Volunteer trail crews, estates and plant nurseries move stone, timber and tools over turf, tracks and yards where a van sinks and a barrow is too slow. They need an unmanned, radio-controlled tracked cargo carrier with a flat deck and a guard round its edge. One person walks beside it.

It must turn within its own length. It works in rain and mud from -10 to 40 °C, but doesn't ford. Owners repair it with hand tools, and a dead machine must be towable. Charging and switching on must not need the cargo removed. It stops when radio contact is lost, and has a stop on the machine that needs no key.

The maker is a general fabrication firm with cutting, forming, welding, machining and coating, and regular suppliers of castings, forgings, mouldings, extrusions, gears, rubber and electronics.

| Need | Target |
|---|---|
| Volume | 60 a year |
| Works cost | €14,000 |
| Payload, level ground | 500 kg |
| Flat load inside the guard | 1.7 x 1.0 m |
| Person standing on the deck | 1,000 N |
| Guard | 150 mm high, 400 N sideways |
| Push on the machine's stop | 250 N |
| Deck height | up to 750 mm |
| Overall width, length | up to 1,400, 2,300 mm |
| Clear height over the middle 800 mm | 240 mm |
| Kerb | 100 mm |
| Bank, fully loaded | 20°, 20 m long |
| Speed | 3 km/h |
| Drive | 4 kW, 48 V class (existing chargers) |
| Driving time, loaded, level turf | 3 h |
| Ground pressure, soft level turf, even load | up to 60 kPa |
| Heaviest lift in running-gear repair | 35 kg |
| Own mass | up to 500 kg |

---

**What the ground asks**

The drawn pieces and their cables come to about 430 kg, so I size the running gear for 930 kg loaded.

On the 20° bank, gravity pulls with 930 x 9.81 x sin 20° = 3.12 kN. I add a tenth of the force square to the slope for soft ground, 0.86 kN, which makes 4.0 kN. With the centre of gravity 0.7 m up, about 76% of the weight rests on the lower end.

Turning on the spot on dry concrete is the other hard case. The tracks scrub sideways with perhaps 0.7 grip, so each quarter of the machine sees about 1.6 kN across it at the floor.

**Four pods or two long tracks**

Two long tracks need only two drives. But one side of such a machine weighs at least as much as two short units, some 54 kg, and the owners may lift 35. Four triangular pods come to about 27 kg each. They are built from the same pieces, two left-handed and two right-handed, and one stock belt, 148 mm wide with 31 links of 60 mm, serves all four.

Sprung pods would need four more pivots with springs and dampers. At 3 km/h I leave them out for the cost aim and bolt each pod rigidly. Only its two road rollers rock, 10° each way on a common pivot. At 81 mm from the pivot, that lets one roller rise 14 mm while the other drops 14.

The small outer idler is raised, with its axis at 135 mm, above a 100 mm kerb. The large inner idler holds the belt 7 mm off a hard floor. On turf the pod sinks that much, and the contact grows from 162 to about 320 mm: 9,123 N / (4 x 0.148 x 0.32 m²) = 48 kPa.

**Getting the torque out to the sprocket**

Seventeen teeth of 60 mm give a pitch radius of 162 mm. The bank then asks 160 N m of each sprocket on average, and about 245 N m of the lower two. The turn asks about 235 N m.

One drive per side, chained to both pods, would have to pass twice that, beyond a 350 N m reducer. So each pod has its own 1 kW motor and 60:1 reducer. A worm box at perhaps 65% would give 125 N m from the motor's 3.2 N m. A helical-hypoid one at 92% gives 3.2 x 60 x 0.92 = 177 N m, with 350 N m at peak, and it can be driven backward for towing. At 3,000 rpm the sprocket turns at 50 rpm: 50 x 1.02 m = 51 m/min, or 3.1 km/h. A spring-applied 6 N m brake on the motor's tail holds 360 N m at the axle, before losses.

The reducer must not carry belt pull, so it hangs on an axle with its own two flanged bearings. Peak pull is 350 / 0.162 = 2.2 kN, 90 mm outside the outer bearing. That bends the 35 mm axle to about 46 MPa before belt pretension. A torque arm takes the reaction 145 mm from the axle, 2.4 kN at peak.

**A hull between the tracks**

The tracks run under the deck's edges. Their tops reach 568 mm and the deck frame starts at 623, which leaves 55 mm for mud. That puts the deck at 665 mm. The hull is 843 mm wide and stepped: full length above, and a lower middle part for battery and drives.

A pressed or moulded hull needs tooling that 60 a year can't repay. I weld 40 x 40 x 2 mm S235 tube, sawn and jig-drilled, and skin it with laser-cut sheet. If the cargo stands on two battens, one bearer may take 2.45 kN at mid-span. Over 760 mm that is 466 N m, about 160 MPa at the worst screw hole.

The pods hang on two through-going 40 x 40 x 3 mm S355 tubes at each end. In a loaded turn, side force and weight bend the more heavily loaded tube to about 100 MPa where it leaves the hull, and the track's pull adds to that. The tubes pass through a 12 mm hanger plate and are welded on both sides. Two M16 bolts clamp the pod to the plate.

The deck opens through three covers of 4 mm aluminium. In steel they would add 30 kg. The middle one weighs 10.5 kg, and I estimate 85 MPa in it under a foot. The rails are 20 x 1.5 mm S355 tube with bolted feet. One post taking all 400 N sees 400 x 180 / 375 mm³ = 192 MPa. Sleeves through the frame tube keep the M5 bolts from crushing it.

Two 8 mm towing eyes are welded under each end tube, 470 mm either side of the middle and clear of the hatch. A freed machine has no brakes and would run up on a strap, so a rigid A-shaped bar, supplied with the machine but not drawn here, pins to both eyes. On the bank 430 kg ask 1.84 kN. A reducer loses 3.2 x 60 x 0.08 = 15 N m at its rating, and I allow twice that for each drive: 4 x 30 / 0.162 = 0.74 kN. One eye alone takes the whole 2.6 kN, 28 mm under the tube, with about 56 MPa in its welds.

**Wheels that live in mud**

At 480 a year of each kind, idler halves and rollers could be moulded, but rims 24 mm thick would sink and hold voids. They are turned from cast nylon bar. Nylon swells when wet, so the bearings sit in knurled aluminium hubs and cups.

The rockers combine arms, hub, axle seats and stops in one curved shape, so they are investment castings milled on both sides. The sprocket's toothed ring is laser-cut wear plate on a mild-steel web.

A slider telescoping in the pod's beam carries the small idler. An M12 screw pushes it out to tension the belt, with 20 mm of travel each way.

**Power, heat and stopping**

A 51.2 V, 80 Ah lithium iron phosphate pack holds 4.1 kWh. On level turf, 0.9 kN at 0.85 m/s takes about 1.1 kW with losses and electronics, hence some 3.7 h.

At full rating the battery gives 92 A, 4.7 kW, and the sprockets deliver 3.7 kW. About 1 kW stays in the hull. Air enters through filter mats under the ends, and two 120 mm fans blow it out through the belly.

The main battery cables run along the right of the battery, CAN and the charging lead along the left, clipped under the deck bearers. No cable enters a pod. Key switch, isolator and charging socket sit behind a locked hatch at the rear, reachable with cargo aboard. Someone caught on one side can't reach a stop button on the other, so each side has one, on a 4 mm bracket under the edge tube. Its head stands 23 mm outside the deck's edge, where it needs no key, and its contacts are potted against the tracks' mud. The two buttons, wired in series, and the receiver's own relay cut the supply of contactor and brakes without software.

**Putting it together**

The frame is welded and coated, then takes its rivet nuts and outer bearings. Each reducer is lowered in, and its axle is pushed through from outside. Motors follow from the middle bay. Pods are built on the bench and slid on to their two bolts and hub. Shelves, battery, cables, panels, rails and covers come last. To change a pod, the owner jacks the machine up, slackens the belt, and undoes six sprocket screws and two nuts.

**Against the brief**

- Payload: to be tested. By calculation the bearers see 160 MPa and the pods' tubes about 100 before the tracks' pull, which is still to be added.
- Load area: met, 1.93 x 1.13 m between the rail feet for a load of 1.7 x 1.0 m. Cap heads would stand 6 mm proud and ask for a mat or battens, so the covers have countersunk M6 screws, whose 3.7 mm heads lie flush in the 4 mm plate. Only the rubber plugs and the aerial's cap stand up, by 1 mm at most.
- Person on deck: to be tested; I estimate 85 MPa in the middle cover.
- Guard: height met, 195 mm for 150. At 400 N the post sees 192 MPa; its foot and bolts are to be tested.
- Push on the stop: to be tested. The button sits 25 mm below the edge tube, so 250 N bends its bracket to about 39 MPa and the tube's lower wall to about 80.
- Deck height: met, 665 of 750 mm.
- Width and length: met, 1,246 of 1,400 mm over the pivot pins and stop buttons, and 2,022 of 2,300 mm over lock and screw heads.
- Clear height: met, 269 mm under the fan screws for 240.
- Kerb: to be tested.
- Bank: within peak torque, but the lower drives exceed their 175 N m rating. Twenty metres take 24 s; the motors' maker must say how long they may give 245 N m at the axle, and then it is to be tested.
- Turning within its own length: on the spot, with the two sides driven opposite ways. That is also above the rating on dry concrete, so only in short bursts; half a turn takes 3.14 x 0.53 / 0.85 = 2 s. To be tested.
- Speed: 3.06 km/h at the motors' rated 3,000 rpm, only 2% over the target; to be tested under load.
- Power, voltage: met, 4 x 1 kW, 48 V class. Whether the existing chargers suit the pack's charging voltage and the socket's pilot contacts must be checked.
- Driving time: 3.7 h calculated on the full 4.1 kWh; to be tested, also at -10 °C.
- Ground pressure: 48 kPa calculated on soft turf, if the load spreads evenly as far as the large idler; to be tested. On hard ground it is about 95 kPa.
- Repair lift: about 27 kg; to be weighed.
- Hand tools: spanners, hexagon keys and a jack change a pod; renewing its pressed-in bearings by hand is to be tried.
- Own mass: about 430 kg by the drawn volumes; to be weighed.
- Cost: not costed; the sum against €14,000 is due before release. Rigid pods, sawn tube, laser-cut sheet and catalogue drives serve it.
- Volume: 60 a year suits these processes; of the made pieces, only the rockers need a mould, for their wax patterns.
- Rain, mud and -10 to 40 °C: to be tested.
- Stop on lost radio: provided by the receiver's relay; to be tested.
- Charging and switching with cargo aboard: met, through the rear hatch.
- Towing a dead machine: by its eyes, once it is unloaded and its brakes are released; the drives' drag, the eyes and the bar are to be tested.

Two more points stay open. The brake releases lie under the middle cover, so a dead machine must be unloaded before towing. If the buyer, still to be asked, won't have that, the releases need cables to the rear hatch. The hull is ventilated and drained, not watertight, and the control board is drawn bare: it needs a coating or a case.

design.py (build123d, millimetres) builds the pieces and their assembly, and ends with product, the parts list, where each made piece names the folder of its shop programs. Its other words: bodies: what moves as one, the first standing still; joins: how the copies of a body hold; joints: a tree, each at 0 in the pose drawn; stops: copies that meet at the end of a range; couples: gears, screws, belts and cables; followers: pushed along until they touch; rolls: how it runs on the floor; cables: drawn only; order: each copy with the way it comes from, and how far; show: about six seconds of the product at work; along: threaded on before the wire is fixed; carries: the load of its use; yearly: how many are made in a year; spec: the ratings, loads, sizes and flows of such a product; drives: what moves each axis; tools: tool points with their payload. Part 1 of 5:

FILE: design.py
"""Tracked cargo carrier: a railed deck on a stepped hull, on four driven rubber-track pods.

x runs across, y along (the hatch is at the rear, -y), z up. U is a distance from the middle toward either end.
"""

import math
from collections import namedtuple

from build123d import *


# ---------------------------------------------------------------- deck and hull
DECK_W, DECK_L, DECK_Z, DECK_T = 1200, 2000, 665, 2
TUBE, TUBE_R = 40, 4
WALL = 2
NUT_BODY, NUT_HEAD, NUT_L, NUT_NECK = 8.9, 11, 14.5, 7.4  # countersunk M6 rivet nuts take the panels' screws
NUT_HOLE = 9.2  # 9 once it is coated
SKIN = 1.5  # hull sheets
EDGE_BREAK = 0.3  # on the cut edges that a hand meets
OPEN_RIM, BELLY_RIM = 80, 20  # an opening whose rim is longer than this is broken too; in the belly
HALF = TUBE / 2
FRAME_Z, STEP_Z, KEEL_Z = DECK_Z - DECK_T - HALF, 455, 295  # the three levels of tube
EDGE_X, HULL_X = DECK_W / 2 - HALF, 400
END_U, LOWER_U = DECK_L / 2 - HALF, 620  # ends of the upper and the lower hull
INSIDE_W, OUTSIDE_W = 2 * (HULL_X - HALF), 2 * (HULL_X + HALF + SKIN)
BEARER_US = (-LOWER_U, -LOWER_U / 3, LOWER_U / 3, LOWER_U)  # deck bearers
BAY_L = 2 * LOWER_U / 3 - TUBE
STEP_L, STEP_U = END_U - LOWER_U - TUBE, (END_U + LOWER_U) / 2
SMALL_TUBE, SMALL_WALL, SMALL_TUBE_R = 20, 1.5, 3  # light cross tubes
SHELF_BEARER_US, NOSE_U, CROSS_SCREW_X = (690, 910), DECK_L / 2 - SMALL_TUBE / 2, 270
LEDGE_W, LEDGE_T = 30, 3  # the covers lie on these
COVER_T = 4  # aluminium plate, which spans a bay under the foot of a load
FLAT_NUT_HEAD, FLAT_NUT_RISE, FLAT_NUT_THREAD = 13, 1.5, 6.5  # the covers are screwed down on flat-headed rivet nuts, which set the gaskets' squeeze
BEARER_NUT_L, LEDGE_NUT_L = 14, 16.5  # under the head
SEAT_Z = DECK_Z - COVER_T - FLAT_NUT_RISE  # the top of the bearers and ledges
COVER_GASKET_W, COVER_GASKET_T, MIDDLE_GASKET_U = 8, 2.2, 618  # soft foam
BEARER_PAD_L, BEARER_PAD_W = 690, 30  # rubber, on which the middle cover crosses the inner bearers
CAP_T, CAP_PLAY = 2, 0.1
COVER_GAP, COVER_SCREW_X, COVER_CENTRE_U = 1.5, 366, 609
LIFT_HOLE, LIFT_HOLE_X, LIFT_HOLE_U = 9, 283, 520
PLUG_RIM, PLUG_HEAD_T, PLUG_BARB = 1, 0.8, 0.6  # rubber plugs shut these holes
PANEL_TOP, PANEL_SCREW_Z = 659, 640
LOWER_SCREW_ZS, STEP_SCREW_U = (292, 411), 710
SIDE_LAP = 17  # of the side sheets on the top tubes
AERIAL_X, AERIAL_U, AERIAL_HOLE, GROMMET_HOLE = 500, 790, 12, 12
LEAD_Z = 645  # the aerial's lead crosses the top tube here
WHIP_D, WHIP_L = 2, 173  # a quarter wave at 433 MHz, all of it below the frame
STOP_X, STOP_U, STOP_Z = 584, 700, 598  # a stop button on each side, with its head outside the deck's edge, where it needs no key
STOP_PLATE_W, STOP_PLATE_T, STOP_FALL, STOP_LEAD_BORE = 60, 4, 22, 4.2  # it sits on a plate under the edge tube
EYE_X, EYE_Z, EYE_W, EYE_T, EYE_FALL = 470, 595, 36, 8, 18  # two towing eyes under each end tube, for 16 mm pins
AIR_SLOT, INLET_L, INLETS, INLET_PITCH = 8, 150, 14, 36  # cooling air comes in under the shelves, through slots too narrow for a finger
FILTER_W, FILTER_L = INSIDE_W - 4, SHELF_BEARER_US[1] - SHELF_BEARER_US[0] - SMALL_TUBE - 2  # and through a mat that fills the room under each shelf
FAN_X, FAN, FAN_T, FAN_SCREWS, FAN_FLANGE, FAN_BORE = 270, 120, 25, 105, 4, 115.6  # and two fans blow it out through the belly
OUTLET_SLOT, OUTLET_PITCH, OUTLETS = 4, 8, 14  # narrow enough to guard the blades
VENT = 4  # lets the air out of a tube that is welded shut
CLEAR = {3: 3.4, 4: 4.5, 5: 5.5, 6: 6.6, 8: 9, 10: 11, 12: 13.5, 16: 17}  # clearance holes
PITCH = {3: 0.5, 4: 0.7, 5: 0.8, 6: 1, 8: 1.25, 10: 1.5, 12: 1.75, 16: 2}

# ---------------------------------------------------------------- rails
RAIL_D, RAIL_WALL, RAIL_BEND, RAIL_RISE = 20, 1.5, 50, 185
END_LEG_X, END_POST_X, SIDE_LEG_U, SIDE_POST_U = 573, 175, 940, 315
FOOT_L, FOOT_W, FOOT_T, FOOT_BOLTS, FOOT_VENT = 52, 26, 5, 36, 8
RAIL_H = RAIL_RISE - FOOT_T
CRUSH_D, CRUSH_WALL, CRUSH_HOLE, CRUSH_L = 8, 1.2, 8.2, TUBE - WALL + DECK_T  # sleeves keep the feet's screws from denting the frame tube
COPE_LAND = 4  # the posts' horns end this far under the rail's axis

# ---------------------------------------------------------------- hatch
HATCH_W, HATCH_H, HATCH_TOP, HATCH_R = 290, 212, 642, 8
HINGE_Z, HINGE_L, HINGE_LEAF, HINGE_T, HINGE_PIN, KNUCKLE, KNUCKLE_L = 646, 240, 16, 1, 2.5, 4.5, 12
PANEL_U = DECK_L / 2 + SKIN  # outer face of an end panel
HATCH_U = PANEL_U + KNUCKLE + SKIN  # outer face of the hatch
HATCH_SWING = 162  # until its top edge meets the panel
OPENING_W, OPENING_Z0, OPENING_Z1 = 230, 456, 600
HATCH_GASKET_W, HATCH_GASKET_T = 5, 6  # soft foam, squeezed to the hinge's thickness
LOCK_Z, LOCK_D, LOCK_FLAT, LOCK_HEAD, LOCK_PLUG = 481, 19, 16, 29, 13
LOCK_L = HATCH_U - NOSE_U + SMALL_TUBE / 2  # the cam catches behind the nose tube
CAM_L, CAM_W, CAM_T, CAM_SQUARE, CAM_DEEP = 35, 16, 2, 7, LOCK_L + 0.05
CAM_WING, CAM_RAMP, CAM_WING_L = 12, 4.5, 18  # its wings draw the hatch in against the gasket
BUMPER_X, BUMPER_Z, BUMPER_HOLE = 135, 461, 4.5

# ---------------------------------------------------------------- track and wheels
TRACK_X, TRACK_W, LINK_PITCH, LINKS = 530, 148, 60, 31
CORD, CARCASS, TRACK_T = 5, 9, 23  # from the running face out to the cords, the back and the tread
BAR_H, GUIDE_H, GUIDE_IN, GUIDE_OUT, POCKET_DEEP = 10, 20, 9, 31, 6.5
TREAD = [(0, 73), (-6, 60), (-6, 55), (-17, 53), (-17, 41), (-6, 39), (0, 32), (0, 23), (-5, 12), (9, 12), (12, 20), (19, 22), (19, 34), (12, 37), (6, 47), (6, 58), (12, 73)]
AXLE_U, AXLE_Z, TEETH = 435, 388, 17
SPROCKET_R = TEETH * LINK_PITCH / (2 * math.pi) - CORD  # to the track's running face
TOOTH_TIP, GAP_ROOT, FLANK = 162, 17, 21  # the teeth's flanks lean like those of the track's drive bars
GAP_MOUTH = GAP_ROOT + 2 * (TOOTH_TIP - SPROCKET_R + BAR_H) * math.tan(math.radians(FLANK))
RING_T, RING_BORE, WEB_D, WEB_T, HUB_CAP_T = 10, 196, 216, 4, 3
HUB_D, HUB_BOLTS, HUB_FLANGE_T = 116, 94, 12
HUB_BOSS, HUB_L, HUB_SPIGOT, HUB_WELL, HUB_WELL_DEEP = 52, 55, 52, 42, 9
WEB_X = TRACK_X + RING_T / 2  # the face on which ring, web and hub meet
BIG_U, BIG_Z, BIG_R = 245, 117, 87
SMALL_U, SMALL_Z, SMALL_R = 719, 135, 68
ROLLER_R, ROLLER_SPAN = 60, 162
BOGIE_U, BOGIE_Z, BOGIE_SWING = 484, 112, 10
ROLLER_Z = TRACK_T + ROLLER_R
ROLLER_US = (BOGIE_U - ROLLER_SPAN / 2, BOGIE_U + ROLLER_SPAN / 2)
WHEEL_IN, WHEEL_OUT = 33, 57  # faces of a wheel half, from the pod's middle
DOME_H, DOME_SLOPE, BIG_DOME, SMALL_DOME = 4, 6, 43, 32
FLUTE_R, FLUTE_DEEP, FLUTE_IN = 6, 3.5, 14  # the round groove inside an idler's rim
IDLER_BEARING, ROLLER_BEARING = (20, 47, 20.6, 28), (20, 42, 12, 27)  # double-row 3204, and 6004: bore, outside, width, inner ring
SEAT_PRESS, IDLER_SEAT, ROLLER_SEAT, LIP_BORE, LIP_T = 0.02, 37.5, 44, 34, 3  # N7 seats
IDLER_HUB_D, IDLER_HUB_FLANGE, CUP_D = 56, 60, 48  # the bearings sit in aluminium, which keeps its size when the nylon is warm or wet
KNURL_PRESS, KNURL_DEEP = 0.09, 0.4  # hubs and cups bite into the nylon with a coarse knurl, which is drawn plain
ROLLER_FLOAT = 0.5  # each way, for a roller's inner rings, so that the nylon can grow
CLIP_GROOVE, CLIP_T, CLIP_SLOT = 49.5, 1.75, 1.85  # DIN 472
BOSS_D, BOSS_BORE, COLLAR_D, COLLAR_L = 28, 20.2, 27, 6
STUD, IDLER_STUD_END, PIVOT_STUD_END, RELIEF_D, RELIEF_W = 12, 81, 93, 9.4, 3.5
LAND_D, LAND_L = 12.8, 2  # centres a stud's washer or collar
SPOOL_D, ROLLER_AXLE_D, ROLLER_AXLE_END, ROLLER_TAP = 50, 25, 62, 16
RUN_FIT = 0.02  # comes off a shaft that slides into its bore
BUSH_PRESS = 0.06  # a bush is this much over its reamed hole
BUSH_PLAY = 0.06  # a plain bush's bore is this much over its size once it is pressed in (E10)
WELD_FIT = 0.25  # a hole is this much over the bright bar that is welded into it
LEAD_IN = 0.5

# ---------------------------------------------------------------- carrier, bogie and tensioner
BOX_W, BOX_H, BOX_WALL, BOX_R = 60, 50, 4, 5
BEAM_Z, BEAM_END = 155, 615
BEAM_START, BEAM_TOP, BEAM_BOTTOM = BIG_U + BOX_H / 2, BEAM_Z + BOX_H / 2, BEAM_Z - BOX_H / 2
POST_US, POST_H, BOX_CAP_T, KNEE_H = (AXLE_U - 130, AXLE_U + 130), 69, 4, 86
MOUNT_Z = 230
SPACER_D, SPACER_NECK, SPACER_HOLE = 40, 26.8, 27  # its neck passes through the post, so the bolt clamps solid steel
PROUD = 5  # what passes through a wall stands out so far, beyond its fillet weld
POD_BEAM_US, HANGER_X, HANGER_T = (AXLE_U - 145, AXLE_U + 145), 446, 12
POD_BEAM_WALL, POD_BEAM_PLAY = 3, 0.4  # the beams pass through the hanger plates, and are welded on both sides
POD_BEAM_END = HANGER_X + HANGER_T + PROUD
HANGER_L, HANGER_TOP, HANGER_ARCH, HANGER_LOBE = 360, 328, 255, 25
HANGER_WINDOW = (150, 38)  # saves weight, between the hull and the sprocket
SPACER_L = TRACK_X - BOX_W / 2 - HANGER_X - HANGER_T
SPACER_END = SPACER_L + BOX_W + PROUD
LUG, LUG_L, LUG_H, LUG_BEVEL, PIVOT_D = 30, 50, 40, 25, 18  # the lug spreads toward the beam, for a 4 mm fillet weld all round
ROCKER_IN, ROCKER_T, ROCKER_R, ROCKER_ARCH = 60, 10, 21, (64, 22, 45)
ROCKER_BOSS_D, ROCKER_BOSS_H, ROCKER_APEX_H = 32, 4, 2
ROCKER_HUB_D, ROCKER_SEAT_D = 30, 26
WING_IN, WING_OUT, WING_LOW, WING_TIP, PAD_IN, PAD_OUT = 20.5, 31.5, 18, 8, 38, 55  # a rocker's two stop wings lie under the beam's side wall
BUSH_OD, BUSH_L, BUSH_FLANGE, BUSH_T, END_PLAY = 20, 17, 26, 1, 0.2
ROCKER_HUB_IN, ROCKER_APEX = LUG / 2 + END_PLAY + BUSH_T, ROCKER_IN + ROCKER_T + ROCKER_APEX_H
ROCKER_OUT, PIVOT_SHOULDER = ROCKER_IN + ROCKER_T + ROCKER_BOSS_H, ROCKER_APEX + BUSH_T + END_PLAY
SLIDE_W, SLIDE_H, SLIDE_WALL, SLIDE_START, SLIDE_END = 50, 40, 3, 490, 700
SLIDE_BACK, SLIDE_OUT, STOP_SCREW_U, STOP_SCREW_L, SLOT_W = 20, 20, 602, 55, 8.4
SLIDE_TOP = BEAM_TOP - BOX_WALL  # the stop screw clamps the slider against the beam's roof
SLIDE_Z = SLIDE_TOP - SLIDE_H / 2
CHEEK_T, CHEEK_U, CHEEK_TOP, CHEEK_R, PUSH_T, SLOPE_T, SLOPE_L = 4, 645, 235, 24, 12, 3, 80
TENSION_Z, TENSION_L, SLEEVE_D = 205, 150, 20
SLEEVE_U = POST_US[1] - BOX_H / 2 - PROUD  # the end on which the lock nut bears

# ---------------------------------------------------------------- drives
AXLE_PLATE_T, AXLE_PLATE_W, AXLE_PLATE_TOP_W, AXLE_PASS = 4, 140, 50, 50
BEARING_PLATE_X, BEARING_PLATE_T, BEARING_PASS = 208, 10, 40
FlangeUnit = namedtuple("FlangeUnit", "side hub bolts hole flange height middle bore seat ring short width rim grub end")
UCF207 = FlangeUnit(117, 90, 92, 14, 16, 34, 19, 35, 72, 42.9, 17.5, 20, 46.1, 8, 6)
UCF205 = FlangeUnit(95, 68, 70, 12, 14, 27, 16, 25, 52, 34.1, 14.3, 17, 33.7, 6, 5)
REDUCER_X, RATIO, INPUT_RISE, INPUT_FACE = 292, 60, 75, 112.5  # helical-hypoid reducer, size 75
REDUCER_L, REDUCER_LOW, REDUCER_HIGH, REDUCER_FACE, REDUCER_HUB_L = 172, 86, 119, 55.5, 120
REDUCER_BORE, REDUCER_SPIGOT, REDUCER_BOLTS = 28, 95, 115
MOTOR_SQUARE, MOTOR_L, MOTOR_FLANGE_T, MOTOR_PILOT, MOTOR_BOLTS = 110, 165, 12, 95, 130
MOTOR_SHAFT, MOTOR_SHAFT_L, TAIL_SHAFT, TAIL_SHAFT_L = 19, 40, 14, 28
GLAND_X, GLAND_RISE, GLAND_BACK = 14, 72, 22
MOTOR_U = AXLE_U - INPUT_FACE
BRAKE_D, BRAKE_L, BRAKE_BOLTS, BRAKE_FLANGE, BRAKE_DISC, BRAKE_PLATE, BRAKE_HUB = 87, 42.3, 72, 6, 6, 5, 24
BRAKE_COIL = BRAKE_FLANGE + BRAKE_DISC + BRAKE_PLATE + 0.2
BRAKE_LEAD = BRAKE_COIL + 0.3 * (BRAKE_L - BRAKE_COIL)
DUST_RING_T, LEVER_Z, LEVER_L, LEVER_W, LEVER_PIN, LEVER_SWING = 1.5, 36, 100, 6, 5, 10
ARM_L, ARM_T, ARM_RING, ARM_EYE, ARM_BUSH_D = 145, 5, 140, 46, 24
ARM_X = REDUCER_X - REDUCER_FACE - ARM_T / 2
ARM_BUSH_L = 2 * (ARM_X - BEARING_PLATE_X - BEARING_PLATE_T)
HUB_SEAT, HUB_X, TAPER, DRAW = 32, WEB_X - HUB_L, 10, 2  # the hub is drawn on to a 1:10 taper of about that size, with room to go further
TAPER_X = HUB_X - DRAW
AXLE_START, AXLE_END, AXLE_TAP = 168, WEB_X - HUB_WELL_DEEP - DRAW, 28
AXLE_STEPS = [(UCF205.bore, BEARING_PLATE_X - UCF205.middle + UCF205.short), (REDUCER_BORE, REDUCER_X + REDUCER_HUB_L / 2), (UCF207.bore, TAPER_X)]  # diameter, and the x where it ends
KEEPER_D, KEEPER_WALL, KEEPER_X = 33.7, 2.6, AXLE_STEPS[0][1]  # a length of pipe keeps the reducer from the inner bearing
KEEPER_L = REDUCER_X - REDUCER_HUB_L / 2 - KEEPER_X - 0.4
KEY_W, KEY_H, KEY_SUNK, KEY_HUB = 8, 7, 4, 3.3  # DIN 6885
AXLE_KEYS = [(REDUCER_X, 100, REDUCER_BORE), (HUB_X + 22, 36, HUB_SEAT)]  # x, length, shaft

# ---------------------------------------------------------------- battery and electrics
BATTERY_W, BATTERY_L, BATTERY_H, POST_RISE = 296, 350, 230, 10
BATTERY_POSTS = [(60, -45), (100, -145), (100, 45)]  # plus, minus, minus
CHARGE_PORT = (-100, -145)
TRAY_T, TRAY_BEND, TRAY_W, TRAY_H, TRAY_FLANGE = 2, 2, 300, 30, 30
TRAY_L, TRAY_Z, TRAY_WINDOW = 2 * POD_BEAM_US[0] + TUBE, KEEL_Z + HALF, (230, 280)
STRAP_W, STRAP_U, STRAP_SCREW_X, PAD_T, PAD_SQUEEZE, PAD_L = 40, 95, 170, 6, 2, 280
BATTERY_Z, BATTERY_STOP_L = TRAY_Z + TRAY_T, 280
BATTERY_TOP = BATTERY_Z + BATTERY_H
STRAP_H = BATTERY_H + PAD_T - PAD_SQUEEZE - TRAY_H
FUSE_L, FUSE_TAB, FUSE_H = 40, 3, 22
SHELF_W, SHELF_L, SHELF_T = 680, 260, 6
SHELF_WINDOWS = [((0, -56), (340, 56)), ((190, 45), (110, 90))]  # the filtered air comes up through these: place, and size
SHELF_Z = STEP_Z - HALF + SMALL_TUBE + SHELF_T  # its top
CONTROLLER_AT, CONTROLLER_W, CONTROLLER_L, CONTROLLER_H, CONTROLLER_FEET = (0, 50), 200, 120, 50, (214, 90)  # places on a shelf: x, and toward the middle
CONTROLLER_POSTS = (42, 14, -14, -42)  # minus, plus, plus, minus
SOCKET_Z, POWER_SOCKET_X, SIGNAL_SOCKET_X, SOCKET_L, PLUG_L, POWER_PLUG_D, SIGNAL_PLUG_D = 27, 78, 42, 8, 26, 24, 14
CONTACTOR_AT, CONTACTOR_D, CONTACTOR_H, CONTACTOR_FEET, CONTACTOR_POSTS = (245, -54), 60, 58, 72, 18
RESISTOR_AT, RESISTOR_FEET = (315, -54), (20, 18)
RELAY_AT, RELAY_FEET, RELAY_FOOT_T, RELAY_H, RELAY_POLES = (205, -110), 40, 3, 26, (-10, 0, 10)  # poles: coil, feed, resistor
RECEIVER_AT, RECEIVER_FEET, RECEIVER_SOCKETS = (290, 50), 62, (-16, 0, 16)  # sockets: signal, stop relay, aerial
CONVERTER_AT, CONVERTER_FEET = (-250, -60), 124
BOARD_AT, BOARD_W, BOARD_L, BOARD_T, BOARD_FEET, STANDOFF = (-235, 45), 140, 90, 1.6, (65, 80, 3, 2), 10
BOARD_PLUGS = {"brake 1": (-50, 34), "brake 2": (-30, 34), "brake 3": (-10, 34), "brake 4": (10, 34), "coil": (30, 34), "stop 1": (50, 34),
               "supply": (-46, -34), "radio": (-16, -34), "fans": (11, -34), "can 1": (27, -34), "can 2": (48, -34),
               "precharge": (28, 5), "charger": (45, 1), "radio stop": (58, -8), "stop 2": (57, 20)}
SWITCH_PANEL_U, SWITCH_PANEL_W, SWITCH_PANEL_H, SWITCH_PANEL_FOOT, SWITCH_PANEL_T, SWITCH_PANEL_BEND = 930, 260, 150, 36, 4, 6
SWITCH_PANEL_SCREWS = (118, 22)  # x, and behind the face
KEY_AT, FUSE_AT, CHARGE_AT, ISOLATOR_AT = (-70, 44), (-10, 114), (-10, 54), (60, 84)  # x, and above the shelf
ISOLATOR_DEEP, ISOLATOR_POSTS = 48, 16
CLIP_X, CLIP_D, CLIP_SCREW, CLIP_AXIS = 195, 25, 22, 15.3
LUG_T, LUG_END, LUG_TUBE = 2.4, 31, 10.6
BOOT_W, BOOT_L, BOOT_SKIRT, BOOT_WALL, BOOT_GRIP = 24, 27, 4.4, 1.5, 0.2

UP, DOWN = Vector(0, 0, 1), Vector(0, 0, -1)
ALONG_X, ALONG_Y = Vector(1, 0, 0), Vector(0, 1, 0)
ON_BASE, UNDER_BASE = (Align.CENTER, Align.CENTER, Align.MIN), (Align.CENTER, Align.CENTER, Align.MAX)
BOTH = (-1, 1)

Drilling = namedtuple("Drilling", "at along d depth tapped sink", defaults=[False, 0])  # tapped holes are drawn at their thread's size


def drilled(holes):
    """The room that a list of drillings takes."""
    with BuildPart() as room:
        for hole in holes:
            with Locations(Plane(origin=hole.at, z_dir=hole.along).location):
                Cylinder(hole.d / 2, hole.depth, align=ON_BASE)
                if hole.sink:
                    Cone(hole.sink / 2, hole.d / 2, (hole.sink - hole.d) / 2, align=ON_BASE)
    return room.part


def nut_hole(at, along, sink=NUT_HEAD):
    return Drilling(at, along, NUT_HOLE, 4, sink=sink)


UNDER_VENT, SIDE_VENT = Drilling((0, 0, -HALF), (0, 0, 1), VENT, WALL + 1), Drilling((0, -HALF, 0), (0, 1, 0), VENT, POD_BEAM_WALL + 1)


def foot_bolts(spots):
    """Through both walls, and opened in the upper one for the sleeve."""
    return [Drilling((x, y, HALF), (0, 0, -1), d, depth) for d, depth in ((CLEAR[5], TUBE), (CRUSH_HOLE, WALL + 1)) for x, y in spots]


def ledge_hole(x, y=0):
    return Drilling((x, y, LEDGE_T / 2), (0, 0, -1), NUT_HOLE, LEDGE_T)


# ================================================================ frame: tubes lie along their own x
Tube = namedtuple("Tube", "length holes w h wall r", defaults=[(), TUBE, TUBE, WALL, TUBE_R])
Flat = namedtuple("Flat", "length holes w h")
SIDE_BOLT_US = [way * u + s * FOOT_BOLTS / 2 for way in BOTH for u in (SIDE_LEG_U, SIDE_POST_U) for s in BOTH]
END_BOLT_XS = [way * (END_POST_X + s * FOOT_BOLTS / 2) for way in BOTH for s in BOTH] + [way * (END_LEG_X - FOOT_BOLTS / 2) for way in BOTH]
CORNER_POST_L, HULL_POST_L = FRAME_Z - STEP_Z, FRAME_Z - KEEL_Z
CORNER_POST_Z, HULL_POST_Z = (FRAME_Z + STEP_Z - TUBE) / 2, (FRAME_Z + KEEL_Z - TUBE) / 2
CLIP_HOLES = [nut_hole((s * (CLIP_X + CLIP_SCREW), 0, -HALF), (0, 0, 1)) for s in BOTH]
SMALL = dict(w=SMALL_TUBE, h=SMALL_TUBE, wall=SMALL_WALL, r=SMALL_TUBE_R)
BOXED = dict(w=BOX_W, h=BOX_H, wall=BOX_WALL, r=BOX_R)

EDGE_TUBE = Tube(DECK_L, foot_bolts([(u, 0) for u in SIDE_BOLT_US] + [(s * END_U, END_LEG_X + FOOT_BOLTS / 2 - EDGE_X) for s in BOTH]))
END_TUBE = Tube(DECK_W - 2 * TUBE, foot_bolts([(x, 0) for x in END_BOLT_XS]) + [nut_hole((x, HALF, PANEL_SCREW_Z - FRAME_Z), (0, -1, 0)) for x in (-HULL_X, 0, HULL_X)])
TOP_TUBE = Tube(DECK_L - 2 * TUBE, [Drilling((AERIAL_U, -HALF, LEAD_Z - FRAME_Z), (0, 1, 0), GROMMET_HOLE, TUBE)])
INNER_BEARER = Tube(INSIDE_W, [nut_hole((s * COVER_SCREW_X, 0, HALF), (0, 0, -1), sink=0) for s in BOTH] + CLIP_HOLES)
OUTER_BEARER = Tube(INSIDE_W, [nut_hole((0, COVER_CENTRE_U - LOWER_U, HALF), (0, 0, -1), sink=0)] + CLIP_HOLES)
OUTRIGGER = Tube(EDGE_X - HULL_X - TUBE, [UNDER_VENT])
CORNER_POST = Tube(CORNER_POST_L, [nut_hole((STEP_Z - CORNER_POST_Z, 0, HALF), (0, 0, -1))])
HULL_POST = Tube(HULL_POST_L, [nut_hole((z - HULL_POST_Z, 0, HALF), (0, 0, -1)) for z in LOWER_SCREW_ZS])
STEP_TUBE = Tube(STEP_L, [nut_hole((STEP_SCREW_U - STEP_U, 0, -HALF), (0, 0, 1))])
POD_BEAM = Tube(2 * POD_BEAM_END, [SIDE_VENT], wall=POD_BEAM_WALL, r=BOX_R)
LONG_KEEL = Tube(2 * POD_BEAM_US[0] - TUBE, [SIDE_VENT])
SHORT_KEEL = Tube(POD_BEAM_US[1] - POD_BEAM_US[0] - TUBE, [SIDE_VENT])
SILL = Tube(INSIDE_W, [nut_hole((0, SMALL_TUBE / 2, LOWER_SCREW_ZS[0] - KEEL_Z), (0, -1, 0))], w=SMALL_TUBE)
CROSS_TUBE = Tube(INSIDE_W, [nut_hole((s * CROSS_SCREW_X, 0, SMALL_TUBE / 2), (0, 0, -1)) for s in BOTH], **SMALL)
BATTERY_STOP = Tube(BATTERY_STOP_L, **SMALL)
LONG_LEDGE = Flat(INSIDE_W, [ledge_hole(x) for x in (-COVER_SCREW_X, 0, COVER_SCREW_X)], LEDGE_W, LEDGE_T)
SHORT_LEDGE = Flat(STEP_L - 2 * LEDGE_W, [ledge_hole(0, COVER_SCREW_X - (INSIDE_W - LEDGE_W) / 2)], LEDGE_W, LEDGE_T)
BAY_LEDGE = Flat(BAY_L, (), LEDGE_W, LEDGE_T)

BEAM_U, POST_Z, KNEE_Z = (BEAM_START + BEAM_END) / 2, BEAM_TOP + POST_H / 2, BEAM_TOP - BOX_CAP_T - KNEE_H / 2
SLIDE_U = (SLIDE_START + SLIDE_END) / 2
CARRIER_BEAM = Tube(BEAM_END - BEAM_START, [Drilling((STOP_SCREW_U - BEAM_U, 0, -BOX_H / 2), (0, 0, 1), CLEAR[8], BOX_WALL + 1)], **BOXED)
CARRIER_POST = Tube(POST_H, [Drilling((MOUNT_Z - POST_Z, BOX_W / 2, 0), (0, -1, 0), SPACER_HOLE, BOX_W),
                             Drilling((TENSION_Z - POST_Z, 0, BOX_H / 2), (0, 0, -1), SLEEVE_D + WELD_FIT, BOX_H)], **BOXED)
CARRIER_KNEE = Tube(KNEE_H, [Drilling((BIG_Z - KNEE_Z, BOX_W / 2, 0), (0, -1, 0), BOSS_D + WELD_FIT, BOX_W)], **BOXED)
SLIDE_TUBE = Tube(SLIDE_END - SLIDE_START, (), SLIDE_W, SLIDE_H, SLIDE_WALL, BOX_R)
SLOT_U, SLOT_L = STOP_SCREW_U + (SLIDE_BACK - SLIDE_OUT) / 2 - SLIDE_U, SLIDE_BACK + SLIDE_OUT + 8  # its ends stop the slider on an M8 screw
PIVOT_LUG = Flat(LUG_L, [Drilling((0, -LUG / 2, BOGIE_Z - BEAM_BOTTOM + LUG_H / 2), (0, 1, 0), PIVOT_D, LUG), Drilling((0, 0, -LUG_H / 2), (0, 0, 1), 8, LUG_H / 2, True)], LUG, LUG_H)
PUSH_BLOCK = Flat(CHEEK_TOP - SLIDE_TOP, (), SLIDE_W, PUSH_T)


def sawn_tube(stock):
    with BuildPart() as tube:
        with BuildSketch(Plane.YZ):
            RectangleRounded(stock.w, stock.h, stock.r)
            RectangleRounded(stock.w - 2 * stock.wall, stock.h - 2 * stock.wall, stock.r - stock.wall, mode=Mode.SUBTRACT)
        extrude(amount=stock.length / 2, both=True)
        if stock.holes:
            add(drilled(stock.holes), mode=Mode.SUBTRACT)
    return tube.part


def sawn_flat(stock):
    with BuildPart() as bar:
        Box(stock.length, stock.w, stock.h)
        if stock.holes:
            add(drilled(stock.holes), mode=Mode.SUBTRACT)
    return bar.part


def make_edge_tube():
    with BuildPart() as tube:
        add(sawn_tube(EDGE_TUBE))
        chamfer([edge for end in tube.faces().filter_by(Axis.X) for edge in end.outer_wire().edges()], EDGE_BREAK)  # its ends are the deck's corners
    return tube.part


def make_end_tube():
    return sawn_tube(END_TUBE)


def make_top_tube():
    return sawn_tube(TOP_TUBE)


def make_inner_bearer():
    return sawn_tube(INNER_BEARER)


def make_outer_bearer():
    return sawn_tube(OUTER_BEARER)


def make_outrigger():
    return sawn_tube(OUTRIGGER)


def make_corner_post():
    return sawn_tube(CORNER_POST)


def make_hull_post():
    return sawn_tube(HULL_POST)


def make_step_tube():
    return sawn_tube(STEP_TUBE)


def make_pod_beam():
    return sawn_tube(POD_BEAM)


def make_long_keel():
    return sawn_tube(LONG_KEEL)


def make_short_keel():
    return sawn_tube(SHORT_KEEL)


def make_sill():
    return sawn_tube(SILL)


def make_cross_tube():
    return sawn_tube(CROSS_TUBE)


def make_battery_stop():
    return sawn_tube(BATTERY_STOP)


def make_long_ledge():
    return sawn_flat(LONG_LEDGE)


def make_short_ledge():
    return sawn_flat(SHORT_LEDGE)


def make_bay_ledge():
    return sawn_flat(BAY_LEDGE)


def end_cap(stock):
    with BuildPart() as cap:
        with BuildSketch():
            RectangleRounded(stock.w - 2 * stock.wall - CAP_PLAY, stock.h - 2 * stock.wall - CAP_PLAY, stock.r - stock.wall)
        extrude(amount=CAP_T)
    return cap.part


def make_tube_cap():
    return end_cap(EDGE_TUBE)


def make_pod_beam_cap():
    return end_cap(POD_BEAM)


# ================================================================ sheets: each lies on its own z = 0; upright ones have the product's z as their y
END_RAIL_FEET = [(s * x, e * END_U) for e in BOTH for s in BOTH for x in (END_LEG_X, END_POST_X)]
SIDE_RAIL_FEET = [(s * EDGE_X, e * u) for s in BOTH for e in BOTH for u in (SIDE_LEG_U, SIDE_POST_U)]
RAIL_BOLTS = [(x + s * FOOT_BOLTS / 2, y) for x, y in END_RAIL_FEET for s in BOTH] + [(x, y + s * FOOT_BOLTS / 2) for x, y in SIDE_RAIL_FEET for s in BOTH]
LEDGE_OFF = (STEP_L - LEDGE_W) / 2
END_COVER_SCREWS = [(x, y) for x in (-COVER_SCREW_X, 0, COVER_SCREW_X) for y in (-LEDGE_OFF, 0, LEDGE_OFF) if x or y]
MIDDLE_COVER_SCREWS = [(s * COVER_SCREW_X, u) for s in BOTH for u in BEARER_US[1:3]] + [(0, e * COVER_CENTRE_U) for e in BOTH]
LIFT_HOLES = [(s * LIFT_HOLE_X, e * LIFT_HOLE_U) for e in BOTH for s in BOTH]
HATCH_PANEL_SCREWS = [(s * HULL_X, z) for s in BOTH for z in (STEP_Z, PANEL_SCREW_Z)]
PLAIN_PANEL_SCREWS = HATCH_PANEL_SCREWS + [(0, PANEL_SCREW_Z)]
LOWER_PANEL_SCREWS = [(s * HULL_X, z) for s in BOTH for z in LOWER_SCREW_ZS] + [(0, LOWER_SCREW_ZS[0])]
STEP_SHEET_SCREWS = [(s * x, u) for s in BOTH for x, u in ((HULL_X, STEP_SCREW_U), (CROSS_SCREW_X, NOSE_U))]
SIDE_SHEET_BOLTS = [(e * AXLE_U + a * UCF207.bolts / 2, AXLE_Z + b * UCF207.bolts / 2) for e in BOTH for a in BOTH for b in BOTH]
BELLY_SCREWS = [(s * FAN_X + a * FAN_SCREWS / 2, b * FAN_SCREWS / 2) for s in BOTH for a in BOTH for b in BOTH]
BUMPERS = [(s * BUMPER_X, BUMPER_Z) for s in BOTH]
STEP_UNDER, BELLY_UNDER = STEP_Z - HALF - SKIN, KEEL_Z - HALF - SKIN
OPENING_Z = (OPENING_Z0 + OPENING_Z1) / 2
SHEET_R = 2  # corners of the screwed sheets
SWITCH_HOLE = 22.3  # IEC 60947 panel hole


def open_rims(face, shortest):
    """A sheet's outline, and its openings and slots; the smaller holes are covered by what sits in them."""
    return [face.outer_wire(), *[wire for wire in face.inner_wires() if wire.length > shortest]]


def rim_edges(sheet, shortest=OPEN_RIM):
    return [edge for face in sheet.faces().filter_by(Plane.XY) for wire in open_rims(face, shortest) for edge in wire.edges()]


def screwed_sheet(width, y0, y1, thickness, screws):
    with BuildPart() as sheet:
        with BuildSketch():
            with Locations((0, (y0 + y1) / 2)):
                RectangleRounded(width, y1 - y0, SHEET_R)
            with Locations(*screws):
                Circle(CLEAR[6] / 2, mode=Mode.SUBTRACT)
        extrude(amount=thickness)
        chamfer(rim_edges(sheet), EDGE_BREAK)
    return sheet.part


def make_deck_sheet():
    with BuildPart() as deck:
        with BuildSketch():
            RectangleRounded(DECK_W, DECK_L, SHEET_R)
            RectangleRounded(INSIDE_W, DECK_L - 2 * TUBE, SHEET_R, mode=Mode.SUBTRACT)  # the covers lie flush in this opening
            with Locations(*RAIL_BOLTS):
                Circle(CRUSH_D / 2 + 1, mode=Mode.SUBTRACT)  # the sleeves are plug welded through these
            with Locations((AERIAL_X, -AERIAL_U)):
                Circle(AERIAL_HOLE / 2 + 0.1, mode=Mode.SUBTRACT)
        extrude(amount=DECK_T)
        chamfer(rim_edges(deck), EDGE_BREAK)
    return deck.part


def flush_cover(reach, screws):
    """Countersunk, so that the screws lie flush with the deck."""
    with BuildPart() as cover:
        add(screwed_sheet(INSIDE_W - 2 * COVER_GAP, -reach, reach, COVER_T, screws))
        with Locations(*[(x, y, COVER_T) for x, y in screws]):
            Cone(3, SINK_D[6] / 2, SINK_D[6] / 2 - 3, align=UNDER_BASE, mode=Mode.SUBTRACT)
    return cover.part


def make_middle_cover():
    with BuildPart() as cover:
        add(flush_cover(LOWER_U + HALF - COVER_GAP / 2, MIDDLE_COVER_SCREWS))
        with Locations(*LIFT_HOLES):
            Hole(LIFT_HOLE / 2)  # with their plugs out, for hooks that lift the cover
    return cover.part


def make_end_cover():
    return flush_cover((STEP_L - COVER_GAP) / 2, END_COVER_SCREWS)


def gasket(width, height, radius, band, thickness):
    """Round an opening of that size; drawn at its free thickness."""
    with BuildPart() as foam:
        with BuildSketch():
            RectangleRounded(width + 2 * band, height + 2 * band, radius + band)
            RectangleRounded(width, height, radius, mode=Mode.SUBTRACT)
        extrude(amount=thickness)
    return foam.part


def make_cover_gasket():
    return gasket(INSIDE_W - 2 * LEDGE_W, STEP_L - 2 * LEDGE_W, 1, COVER_GASKET_W, COVER_GASKET_T)


def make_middle_gasket():
    return gasket(INSIDE_W - 2 * LEDGE_W, 2 * MIDDLE_GASKET_U, 1, COVER_GASKET_W, COVER_GASKET_T)


def make_bearer_pad():
    with BuildPart() as pad:
        Box(BEARER_PAD_L, BEARER_PAD_W, FLAT_NUT_RISE, align=ON_BASE)
    return pad.part


def make_filter_mat():
    with BuildPart() as mat:
        Box(FILTER_W, FILTER_L, SMALL_TUBE, align=ON_BASE)
    return mat.part


def make_plain_panel():
    return screwed_sheet(OUTSIDE_W, STEP_UNDER, PANEL_TOP, SKIN, PLAIN_PANEL_SCREWS)


def make_hatch_panel():
    with BuildPart() as panel:
        add(screwed_sheet(OUTSIDE_W, STEP_UNDER, PANEL_TOP, SKIN, HATCH_PANEL_SCREWS))
        with BuildSketch():
            with Locations((0, OPENING_Z)):
                RectangleRounded(OPENING_W, OPENING_Z1 - OPENING_Z0, HATCH_R)
        extrude(amount=SKIN, mode=Mode.SUBTRACT)
        chamfer(panel.edges(Select.LAST).filter_by(Plane.XY), EDGE_BREAK)
    return panel.part


def make_lower_panel():
    return screwed_sheet(OUTSIDE_W, BELLY_UNDER, STEP_UNDER, SKIN, LOWER_PANEL_SCREWS)


def make_step_sheet():
    with BuildPart() as step:
        add(screwed_sheet(OUTSIDE_W, LOWER_U + HALF, DECK_L / 2, SKIN, STEP_SHEET_SCREWS))
        with BuildSketch():
            with Locations((0, STEP_U)):
                with GridLocations(INLET_PITCH, 0, INLETS, 1):
                    SlotOverall(INLET_L, AIR_SLOT, rotation=90)
        extrude(amount=SKIN, mode=Mode.SUBTRACT)
        chamfer(step.edges(Select.LAST).filter_by(Plane.XY), EDGE_BREAK)
    return step.part


def make_belly_sheet():
    with BuildPart() as belly:
        with BuildSketch():
            Rectangle(OUTSIDE_W, 2 * (LOWER_U + HALF))
            with GridLocations(INSIDE_W - 2 * TUBE, AXLE_U, 2, 3):
                Circle(4, mode=Mode.SUBTRACT)  # drains
            with Locations(*BELLY_SCREWS):
                Circle(CLEAR[4] / 2, mode=Mode.SUBTRACT)
            with GridLocations(2 * FAN_X, 0, 2, 1):
                for x in [(k + 0.5) * OUTLET_PITCH for k in range(OUTLETS // 2)]:
                    with GridLocations(2 * x, 0, 2, 1):
                        SlotOverall(round(math.sqrt(FAN_BORE ** 2 - (2 * x + OUTLET_SLOT / 2) ** 2)), OUTLET_SLOT, rotation=90, mode=Mode.SUBTRACT)
        extrude(amount=SKIN)
        chamfer(rim_edges(belly, BELLY_RIM), EDGE_BREAK)
    return belly.part


def make_side_sheet():
    """The stepped side of the hull; its x is the product's y. It stands on the keel tubes."""
    low, step, top = KEEL_Z - HALF, STEP_Z - HALF, FRAME_Z - HALF
    half = [(LOWER_U - HALF, low + TUBE), (LOWER_U - HALF, low), (LOWER_U + HALF, low), (LOWER_U + HALF, step), (DECK_L / 2, step),
            (DECK_L / 2, top), (END_U - HALF - 0.5, top), (END_U - HALF - 0.5, top + SIDE_LAP)]
    with BuildPart() as side:
        with BuildSketch():
            Polygon(*half, *[(-u, z) for u, z in reversed(half)], align=None)
            with Locations(*[(u, FRAME_Z) for u in BEARER_US]):
                Rectangle(TUBE + 1, TUBE, mode=Mode.SUBTRACT)  # the outriggers pass here
            with Locations(*[(e * AXLE_U, AXLE_Z) for e in BOTH]):
                Circle(AXLE_PASS / 2, mode=Mode.SUBTRACT)
            with Locations(*SIDE_SHEET_BOLTS):
                Circle(CLEAR[12] / 2, mode=Mode.SUBTRACT)
            with Locations((-STOP_U, STOP_Z)):
                Circle(GROMMET_HOLE / 2, mode=Mode.SUBTRACT)  # the stop button's lead
        extrude(amount=SKIN)
        chamfer(rim_edges(side), EDGE_BREAK)
    return side.part


def make_axle_plate():
    """Stiffens the hull side behind the outer bearing; origin on the axle."""
    low, shoulder, top = KEEL_Z + HALF - AXLE_Z, UCF207.side / 2 + 5, FRAME_Z - HALF - AXLE_Z
    half = [(AXLE_PLATE_W / 2, low), (AXLE_PLATE_W / 2, shoulder), (AXLE_PLATE_TOP_W / 2, top)]
    with BuildPart() as plate:
        with BuildSketch():
            Polygon(*half, *[(-u, z) for u, z in reversed(half)], align=None)
            Circle(AXLE_PASS / 2, mode=Mode.SUBTRACT)
            with GridLocations(UCF207.bolts, UCF207.bolts, 2, 2):
                Circle(CLEAR[12] / 2, mode=Mode.SUBTRACT)
        extrude(amount=AXLE_PLATE_T / 2, both=True)
    return plate.part


BEARING_PLATE_TAPS = [Drilling((u, z, BEARING_PLATE_T / 2), (0, 0, -1), 10, BEARING_PLATE_T, True)
                      for u, z in [(a * UCF205.bolts / 2, b * UCF205.bolts / 2) for a in BOTH for b in BOTH] + [(ARM_L, 0)]]


def make_bearing_plate():
    """Bridges two pod beams, and carries the inner bearing and the torque arm's pin; origin on the axle."""
    foot, low, seat = POD_BEAM_US[1] - AXLE_U + HALF, KEEL_Z + HALF - AXLE_Z, UCF205.side / 2 + 4
    with BuildPart() as plate:
        with BuildSketch() as outline:
            Polygon((-foot, low), (foot, low), (foot, 18), (seat + 15, 18), (seat, seat), (-seat, seat), (-seat - 15, -20), (-foot, low + 15), align=None)
            fillet(outline.vertices().filter_by(lambda v: v.Y > low + 1), 8)
            Circle(BEARING_PASS / 2, mode=Mode.SUBTRACT)
            with Locations((100, -27)):
                Circle(24, mode=Mode.SUBTRACT)  # saves weight
        extrude(amount=BEARING_PLATE_T / 2, both=True)
        add(drilled(BEARING_PLATE_TAPS), mode=Mode.SUBTRACT)
    return plate.part


def make_hanger_plate():
    """Sits on the ends of two pod beams and reaches down to the carrier's two bolts; origin under the axle, on the floor."""
    bolt, low = POST_US[1] - AXLE_U, MOUNT_Z - HANGER_LOBE
    half = [(bolt - 70, HANGER_ARCH), (bolt - HANGER_LOBE, low), (HANGER_L / 2, low), (HANGER_L / 2, HANGER_TOP)]
    with BuildPart() as plate:
        with BuildSketch() as outline:
            Polygon(*half, *[(-u, z) for u, z in reversed(half)], align=None)
            fillet(outline.vertices(), 15)
            with Locations(*[(s * bolt, MOUNT_Z) for s in BOTH]):
                Circle(CLEAR[16] / 2, mode=Mode.SUBTRACT)
            with Locations((0, KEEL_Z - 1)):
                RectangleRounded(*HANGER_WINDOW, 15, mode=Mode.SUBTRACT)
            with Locations(*[(u - AXLE_U, KEEL_Z) for u in POD_BEAM_US]):
                RectangleRounded(TUBE + POD_BEAM_PLAY, TUBE + POD_BEAM_PLAY, POD_BEAM.r, mode=Mode.SUBTRACT)
        extrude(amount=HANGER_T / 2, both=True)
        chamfer(rim_edges(plate), EDGE_BREAK)
    return plate.part


def hung_plate(width, z, fall, thickness, hole):
    """Welded under a frame tube; origin on the axis of its hole, at the height z, in its outer face."""
    rise = FRAME_Z - HALF - z
    with BuildPart() as plate:
        with BuildSketch() as outline:
            with Locations((0, (rise - fall) / 2)):
                Rectangle(width, rise + fall)
            fillet(outline.vertices().group_by(Axis.Y)[0], 8)
            Circle(hole / 2, mode=Mode.SUBTRACT)
        extrude(amount=-thickness)
        chamfer(rim_edges(plate), EDGE_BREAK)
    return plate.part


def make_stop_bracket():
    return hung_plate(STOP_PLATE_W, STOP_Z, STOP_FALL, STOP_PLATE_T, SWITCH_HOLE)


def make_towing_eye():
    return hung_plate(EYE_W, EYE_Z, EYE_FALL, EYE_T, CLEAR[16])


# ================================================================ rails
def rail(reach):
    """A hoop of tube in the plane xz, standing on z = 0."""
    with BuildPart() as hoop:
        with BuildLine(Plane.XZ) as path:
            FilletPolyline((-reach, 0), (-reach, RAIL_H), (reach, RAIL_H), (reach, 0), radius=RAIL_BEND)
        with BuildSketch():
            with Locations((-reach, 0)):
                Circle(RAIL_D / 2)
                Circle(RAIL_D / 2 - RAIL_WALL, mode=Mode.SUBTRACT)
        sweep(path=path.line)
    return hoop.part


def make_end_rail():
    return rail(END_LEG_X)


def make_side_rail():
    return rail(SIDE_LEG_U)


def make_rail_post():
    with BuildPart() as post:
        with BuildSketch():
            Circle(RAIL_D / 2)
            Circle(RAIL_D / 2 - RAIL_WALL, mode=Mode.SUBTRACT)
        extrude(amount=RAIL_H - COPE_LAND)
        with Locations((0, 0, RAIL_H)):
            Cylinder(RAIL_D / 2, 2 * RAIL_D, rotation=(0, 90, 0), mode=Mode.SUBTRACT)  # coped to the rail
    return post.part


def make_rail_foot():
    with BuildPart() as foot:
        with BuildSketch():
            RectangleRounded(FOOT_L, FOOT_W, 3)
            Circle(FOOT_VENT / 2, mode=Mode.SUBTRACT)
            with GridLocations(FOOT_BOLTS, 0, 2, 1):
                Circle(CLEAR[5] / 2, mode=Mode.SUBTRACT)
        extrude(amount=FOOT_T)
    return foot.part


def make_crush_sleeve():
    with BuildPart() as tube:
        Cylinder(CRUSH_D / 2, CRUSH_L, align=ON_BASE)
        Hole(CRUSH_D / 2 - CRUSH_WALL)
    return tube.part


# ================================================================ hatch
def make_hatch():
    with BuildPart() as hatch:
        with BuildSketch() as outline:
            with Locations((0, HATCH_TOP - HATCH_H / 2)):
                Rectangle(HATCH_W, HATCH_H)
            fillet(outline.vertices().group_by(Axis.Y)[0], HATCH_R)
            fillet(outline.vertices().group_by(Axis.Y)[-1], SHEET_R)
            with Locations(*BUMPERS):
                Circle(BUMPER_HOLE / 2, mode=Mode.SUBTRACT)
            with BuildSketch(mode=Mode.PRIVATE) as lock_hole:  # standard cam lock hole, 19 with flats of 16
                Circle(LOCK_D / 2 + 0.1)
                Rectangle(LOCK_FLAT + 0.2, 2 * LOCK_D, mode=Mode.INTERSECT)
            with Locations((0, LOCK_Z)):
                add(lock_hole.sketch, mode=Mode.SUBTRACT)
        extrude(amount=SKIN)
        chamfer(rim_edges(hatch), EDGE_BREAK)
    return hatch.part


def make_hatch_gasket():
    return gasket(OPENING_W, OPENING_Z1 - OPENING_Z0, HATCH_R, HATCH_GASKET_W, HATCH_GASKET_T)


def hinge_leaf(side, first):
    """One leaf of the piano hinge, folded shut: the pin lies along x, the leaf hangs toward -y on that side of it."""
    with BuildPart() as leaf:
        with Locations((0, -HINGE_LEAF / 2, side * (KNUCKLE - HINGE_T) / 2)):
            Box(HINGE_L, HINGE_LEAF, HINGE_T)
        Cylinder(KNUCKLE / 2, HINGE_L, rotation=(0, 90, 0))
        with Locations(*[((k + 0.5) * KNUCKLE_L - HINGE_L / 2, 0) for k in range(first, HINGE_L // KNUCKLE_L, 2)]):
            Box(KNUCKLE_L + 0.2, KNUCKLE + 0.4, KNUCKLE + 0.4, mode=Mode.SUBTRACT)
    return leaf.part


def make_hinge_fixed_leaf():
    with BuildPart() as leaf:
        add(hinge_leaf(-1, 1))
        Cylinder(HINGE_PIN / 2, HINGE_L, rotation=(0, 90, 0))
    return leaf.part


def make_hinge_moving_leaf():
    with BuildPart() as leaf:
        add(hinge_leaf(1, 0))
        Cylinder(HINGE_PIN / 2 + RUN_FIT, HINGE_L, rotation=(0, 90, 0), mode=Mode.SUBTRACT)  # its knuckles spring on the pin and hold the hatch where it is left, but are drawn free
    return leaf.part


LOCK_TAPS = [Drilling((0, 0, 0.1 - CAM_DEEP - CAM_T), (0, 0, 1), 4, 10, True)]


def make_lock_barrel():
    with BuildPart() as barrel:
        Cylinder(LOCK_D / 2, LOCK_L, align=UNDER_BASE)
        Box(LOCK_FLAT, LOCK_D, 2 * LOCK_L, mode=Mode.INTERSECT)
        Cylinder(LOCK_HEAD / 2, 5, align=ON_BASE)
        chamfer(barrel.edges().group_by(Axis.Z)[-1], 3)
        Hole(LOCK_PLUG / 2 + 0.05)
    return barrel.part


def make_lock_plug():
    with BuildPart() as plug:
        with BuildSketch(Plane.XY.offset(5)):
            Circle(LOCK_PLUG / 2)
        extrude(amount=-5 - CAM_DEEP)
        with Locations((0, 0, 5)):
            Box(2.3, 7.8, 32, mode=Mode.SUBTRACT)  # keyway
        with Locations((0, 0, -CAM_DEEP)):
            Box(CAM_SQUARE, CAM_SQUARE, CAM_T - 0.1, align=UNDER_BASE)
        add(drilled(LOCK_TAPS), mode=Mode.SUBTRACT)
    return plug.part


def make_lock_cam():
    with BuildPart() as cam:
        with BuildSketch() as outline:
            with Locations((0, (CAM_W / 2 - CAM_L) / 2)):
                Rectangle(CAM_W, CAM_L + CAM_W / 2)
            fillet(outline.vertices().group_by(Axis.Y)[-1], 6)
            Rectangle(CAM_SQUARE + 0.1, CAM_SQUARE + 0.1, mode=Mode.SUBTRACT)
        extrude(amount=CAM_T)
        with BuildSketch(Plane.XZ.offset(CAM_L - CAM_WING_L)):
            root, tip = CAM_W / 2, CAM_W / 2 + CAM_WING
            Polygon((root, 0), (tip, CAM_RAMP), (tip, CAM_RAMP + CAM_T), (root, CAM_T), align=None)
            mirror(about=Plane.YZ)
        extrude(amount=CAM_WING_L, dir=-ALONG_Y)
    return cam.part

def panel_nut(thread, across, height):
    with BuildPart() as nut:
        with BuildSketch():
            RegularPolygon(across / 2, 6, major_radius=False)
            Circle(thread / 2, mode=Mode.SUBTRACT)
        extrude(amount=height)
    return nut.part


def make_lock_nut():
    return panel_nut(LOCK_D, 22, 3)


def make_hatch_bumper():
    with BuildPart() as bumper:
        Cone(3, 2, 1.2, align=ON_BASE)
        Cylinder(BUMPER_HOLE / 2, SKIN, align=UNDER_BASE)
        with Locations((0, 0, -SKIN)):
            Cone(1.8, BUMPER_HOLE / 2 + 0.4, KNUCKLE, align=UNDER_BASE)  # snaps through, and bears on the panel
    return bumper.part


# ================================================================ pods: side views have U as their x and z as their y
TRACK_WHEELS = [(AXLE_U, AXLE_Z, SPROCKET_R), (BIG_U, BIG_Z, BIG_R), *[(u, ROLLER_Z, ROLLER_R) for u in ROLLER_US], (SMALL_U, SMALL_Z, SMALL_R)]


def polar(radius, degrees):
    return Vector(radius * math.cos(math.radians(degrees)), radius * math.sin(math.radians(degrees)))


def track_line(offset):
    """The closed line that runs round the wheels, offset from their rims. It starts on top of the sprocket."""
    pairs = list(zip(TRACK_WHEELS, TRACK_WHEELS[1:] + TRACK_WHEELS[:1]))
    normals = [math.degrees(math.atan2(b[1] - a[1], b[0] - a[0]) - math.acos((a[2] - b[2]) / math.dist(a[:2], b[:2]))) for a, b in pairs]
    edges, start = [], 90
    for ((u, z, r), (u2, z2, r2)), normal in zip(pairs, normals):
        edges.append(CenterArc((u, z), r + offset, start, (normal - start) % 360, mode=Mode.PRIVATE).edge())
        edges.append(Edge.make_line(Vector(u, z) + polar(r + offset, normal), Vector(u2, z2) + polar(r2 + offset, normal)))
        start = normal
    edges.append(CenterArc((AXLE_U, AXLE_Z), SPROCKET_R + offset, start, (90 - start) % 360, mode=Mode.PRIVATE).edge())
    return edges


def link_places(phase):
    """A place on the running face at each link: x along the track, z outward."""
    edges, places = track_line(CORD), []
    pitch = sum(edge.length for edge in edges) / LINKS
    for k in range(LINKS):
        run, rest = (k + phase) * pitch, iter(edges)
        while run > (edge := next(rest)).length:
            run -= edge.length
        along = edge % (run / edge.length)
        outward = along.cross(UP)
        places.append(Plane(origin=edge @ (run / edge.length) - outward * CORD, x_dir=along, z_dir=outward).location)
    return places


def track_link():
    """What one link adds to the band: two zigzag lugs and a pad outside, the drive bar and its two guide horns inside."""
    root = CARCASS / 2
    with BuildPart() as link:
        with BuildSketch(Plane.XY.offset(root)):
            Polygon(*TREAD, align=None)
            Polygon(*[(-along, -across) for along, across in TREAD], align=None)
        extrude(amount=TRACK_T - root, dir=UP)
        with BuildSketch(Plane.YZ):
            with Locations((0, root)):
                Trapezoid(TRACK_W + 4, TRACK_T - root, 62, align=(Align.CENTER, Align.MIN))
        extrude(amount=LINK_PITCH / 2, both=True, mode=Mode.INTERSECT)  # sloping shoulders
        with Locations((0, 0, root)):
            Box(20, 20, CARCASS - 1, align=ON_BASE)
        with BuildSketch(Plane.XZ):
            Polygon((-12, 3), (-7, -BAR_H), (7, -BAR_H), (12, 3), align=None)
        extrude(amount=GUIDE_IN, both=True)
        for side in BOTH:
            with BuildSketch(Plane.XZ.offset(side * (GUIDE_IN + GUIDE_OUT) / 2)):
                Polygon((-15, 3), (-6, -GUIDE_H), (6, -GUIDE_H), (15, 3), align=None)
            extrude(amount=(GUIDE_OUT - GUIDE_IN) / 2, both=True)
    return link.part


def track_pocket():
    """The room for a sprocket tooth, with the crossed slit that lets mud out."""
    with BuildPart() as pocket:
        with BuildSketch(Plane.XZ):
            Polygon((-19, -4), (19, -4), (19, 0), (16.5, POCKET_DEEP), (-16.5, POCKET_DEEP), (-19, 0), align=None)
        extrude(amount=GUIDE_IN - 0.5, both=True)
        for turn in (-45, 45):
            Box(19, 2.5, CARCASS + 2, rotation=(0, 0, turn), align=ON_BASE)
    return pocket.part


def make_track():
    outer, inner = (Face(Wire(track_line(offset))) for offset in (CARCASS, 0))
    link, pocket = track_link(), track_pocket()
    with BuildPart() as track:
        with BuildSketch():
            add(outer)
            add(inner, mode=Mode.SUBTRACT)
        extrude(amount=TRACK_W / 2, both=True)
        with Locations(*link_places(0)):
            add(link)
        with Locations(*link_places(0.5)):
            add(pocket, mode=Mode.SUBTRACT)
        with Locations((AXLE_U, 0)):
            Box(DECK_L, TRACK_T, 2 * TRACK_W, align=(Align.CENTER, Align.MAX, Align.CENTER), mode=Mode.SUBTRACT)  # the lugs lie flat on the floor
    return track.part


def make_sprocket_ring():
    root = SPROCKET_R - BAR_H
    with BuildPart() as ring:
        with BuildSketch() as outline:
            Circle(TOOTH_TIP)
            with PolarLocations(0, TEETH, start_angle=90):
                Polygon((root, GAP_ROOT / 2), (root, -GAP_ROOT / 2), (TOOTH_TIP, -GAP_MOUTH / 2), (TOOTH_TIP + 5, 0), (TOOTH_TIP, GAP_MOUTH / 2), align=None, mode=Mode.SUBTRACT)
            fillet(outline.vertices().filter_by(lambda v: math.hypot(v.X, v.Y) < root + 1), 1.5)
            fillet(outline.vertices().filter_by(lambda v: math.hypot(v.X, v.Y) > TOOTH_TIP - 1), 4)
            Circle(RING_BORE / 2, mode=Mode.SUBTRACT)
        extrude(amount=RING_T / 2, both=True)
        chamfer(rim_edges(ring, math.inf), EDGE_BREAK)  # the teeth; the bore is welded to the web
    return ring.part


HUB_SCREWS = [polar(HUB_BOLTS / 2, 60 * k) for k in range(6)]


def make_sprocket_web():
    with BuildPart() as web:
        with BuildSketch():
            Circle(WEB_D / 2)
            Circle(HUB_SPIGOT / 2 + 0.15, mode=Mode.SUBTRACT)
            with Locations(*HUB_SCREWS):
                Circle(CLEAR[8] / 2, mode=Mode.SUBTRACT)
        extrude(amount=WEB_T)
    return web.part


def make_hub_cap():
    with BuildPart() as cap:
        with BuildSketch():
            Circle(HUB_D / 2)
            with Locations(*HUB_SCREWS):
                Circle(CLEAR[8] / 2, mode=Mode.SUBTRACT)
        extrude(amount=HUB_CAP_T)
    return cap.part


def turned(profile):
    """A solid of revolution about z from its (radius, z) corners."""
    with BuildPart() as solid:
        with BuildSketch(Plane.XZ):
            Polygon(*profile, align=None)
        revolve(axis=Axis.Z)
    return solid.part


def mirrored(half):
    """The whole outline of a shaft from the half of it above z = 0."""
    return [(r, -z) for r, z in reversed(half)] + half


HUB_TAPS = [Drilling((at.X, at.Y, 0), (0, 0, -1), 8, HUB_FLANGE_T, True) for at in HUB_SCREWS]
HUB_NOSE = WEB_T - 0.2


def taper_radius(x):
    return (UCF207.bore - RUN_FIT - (x - TAPER_X) / TAPER) / 2


HUB_BORE = [(taper_radius(HUB_X) + LEAD_IN, -HUB_L), (taper_radius(HUB_X + LEAD_IN), LEAD_IN - HUB_L), (taper_radius(WEB_X - HUB_WELL_DEEP), -HUB_WELL_DEEP)]
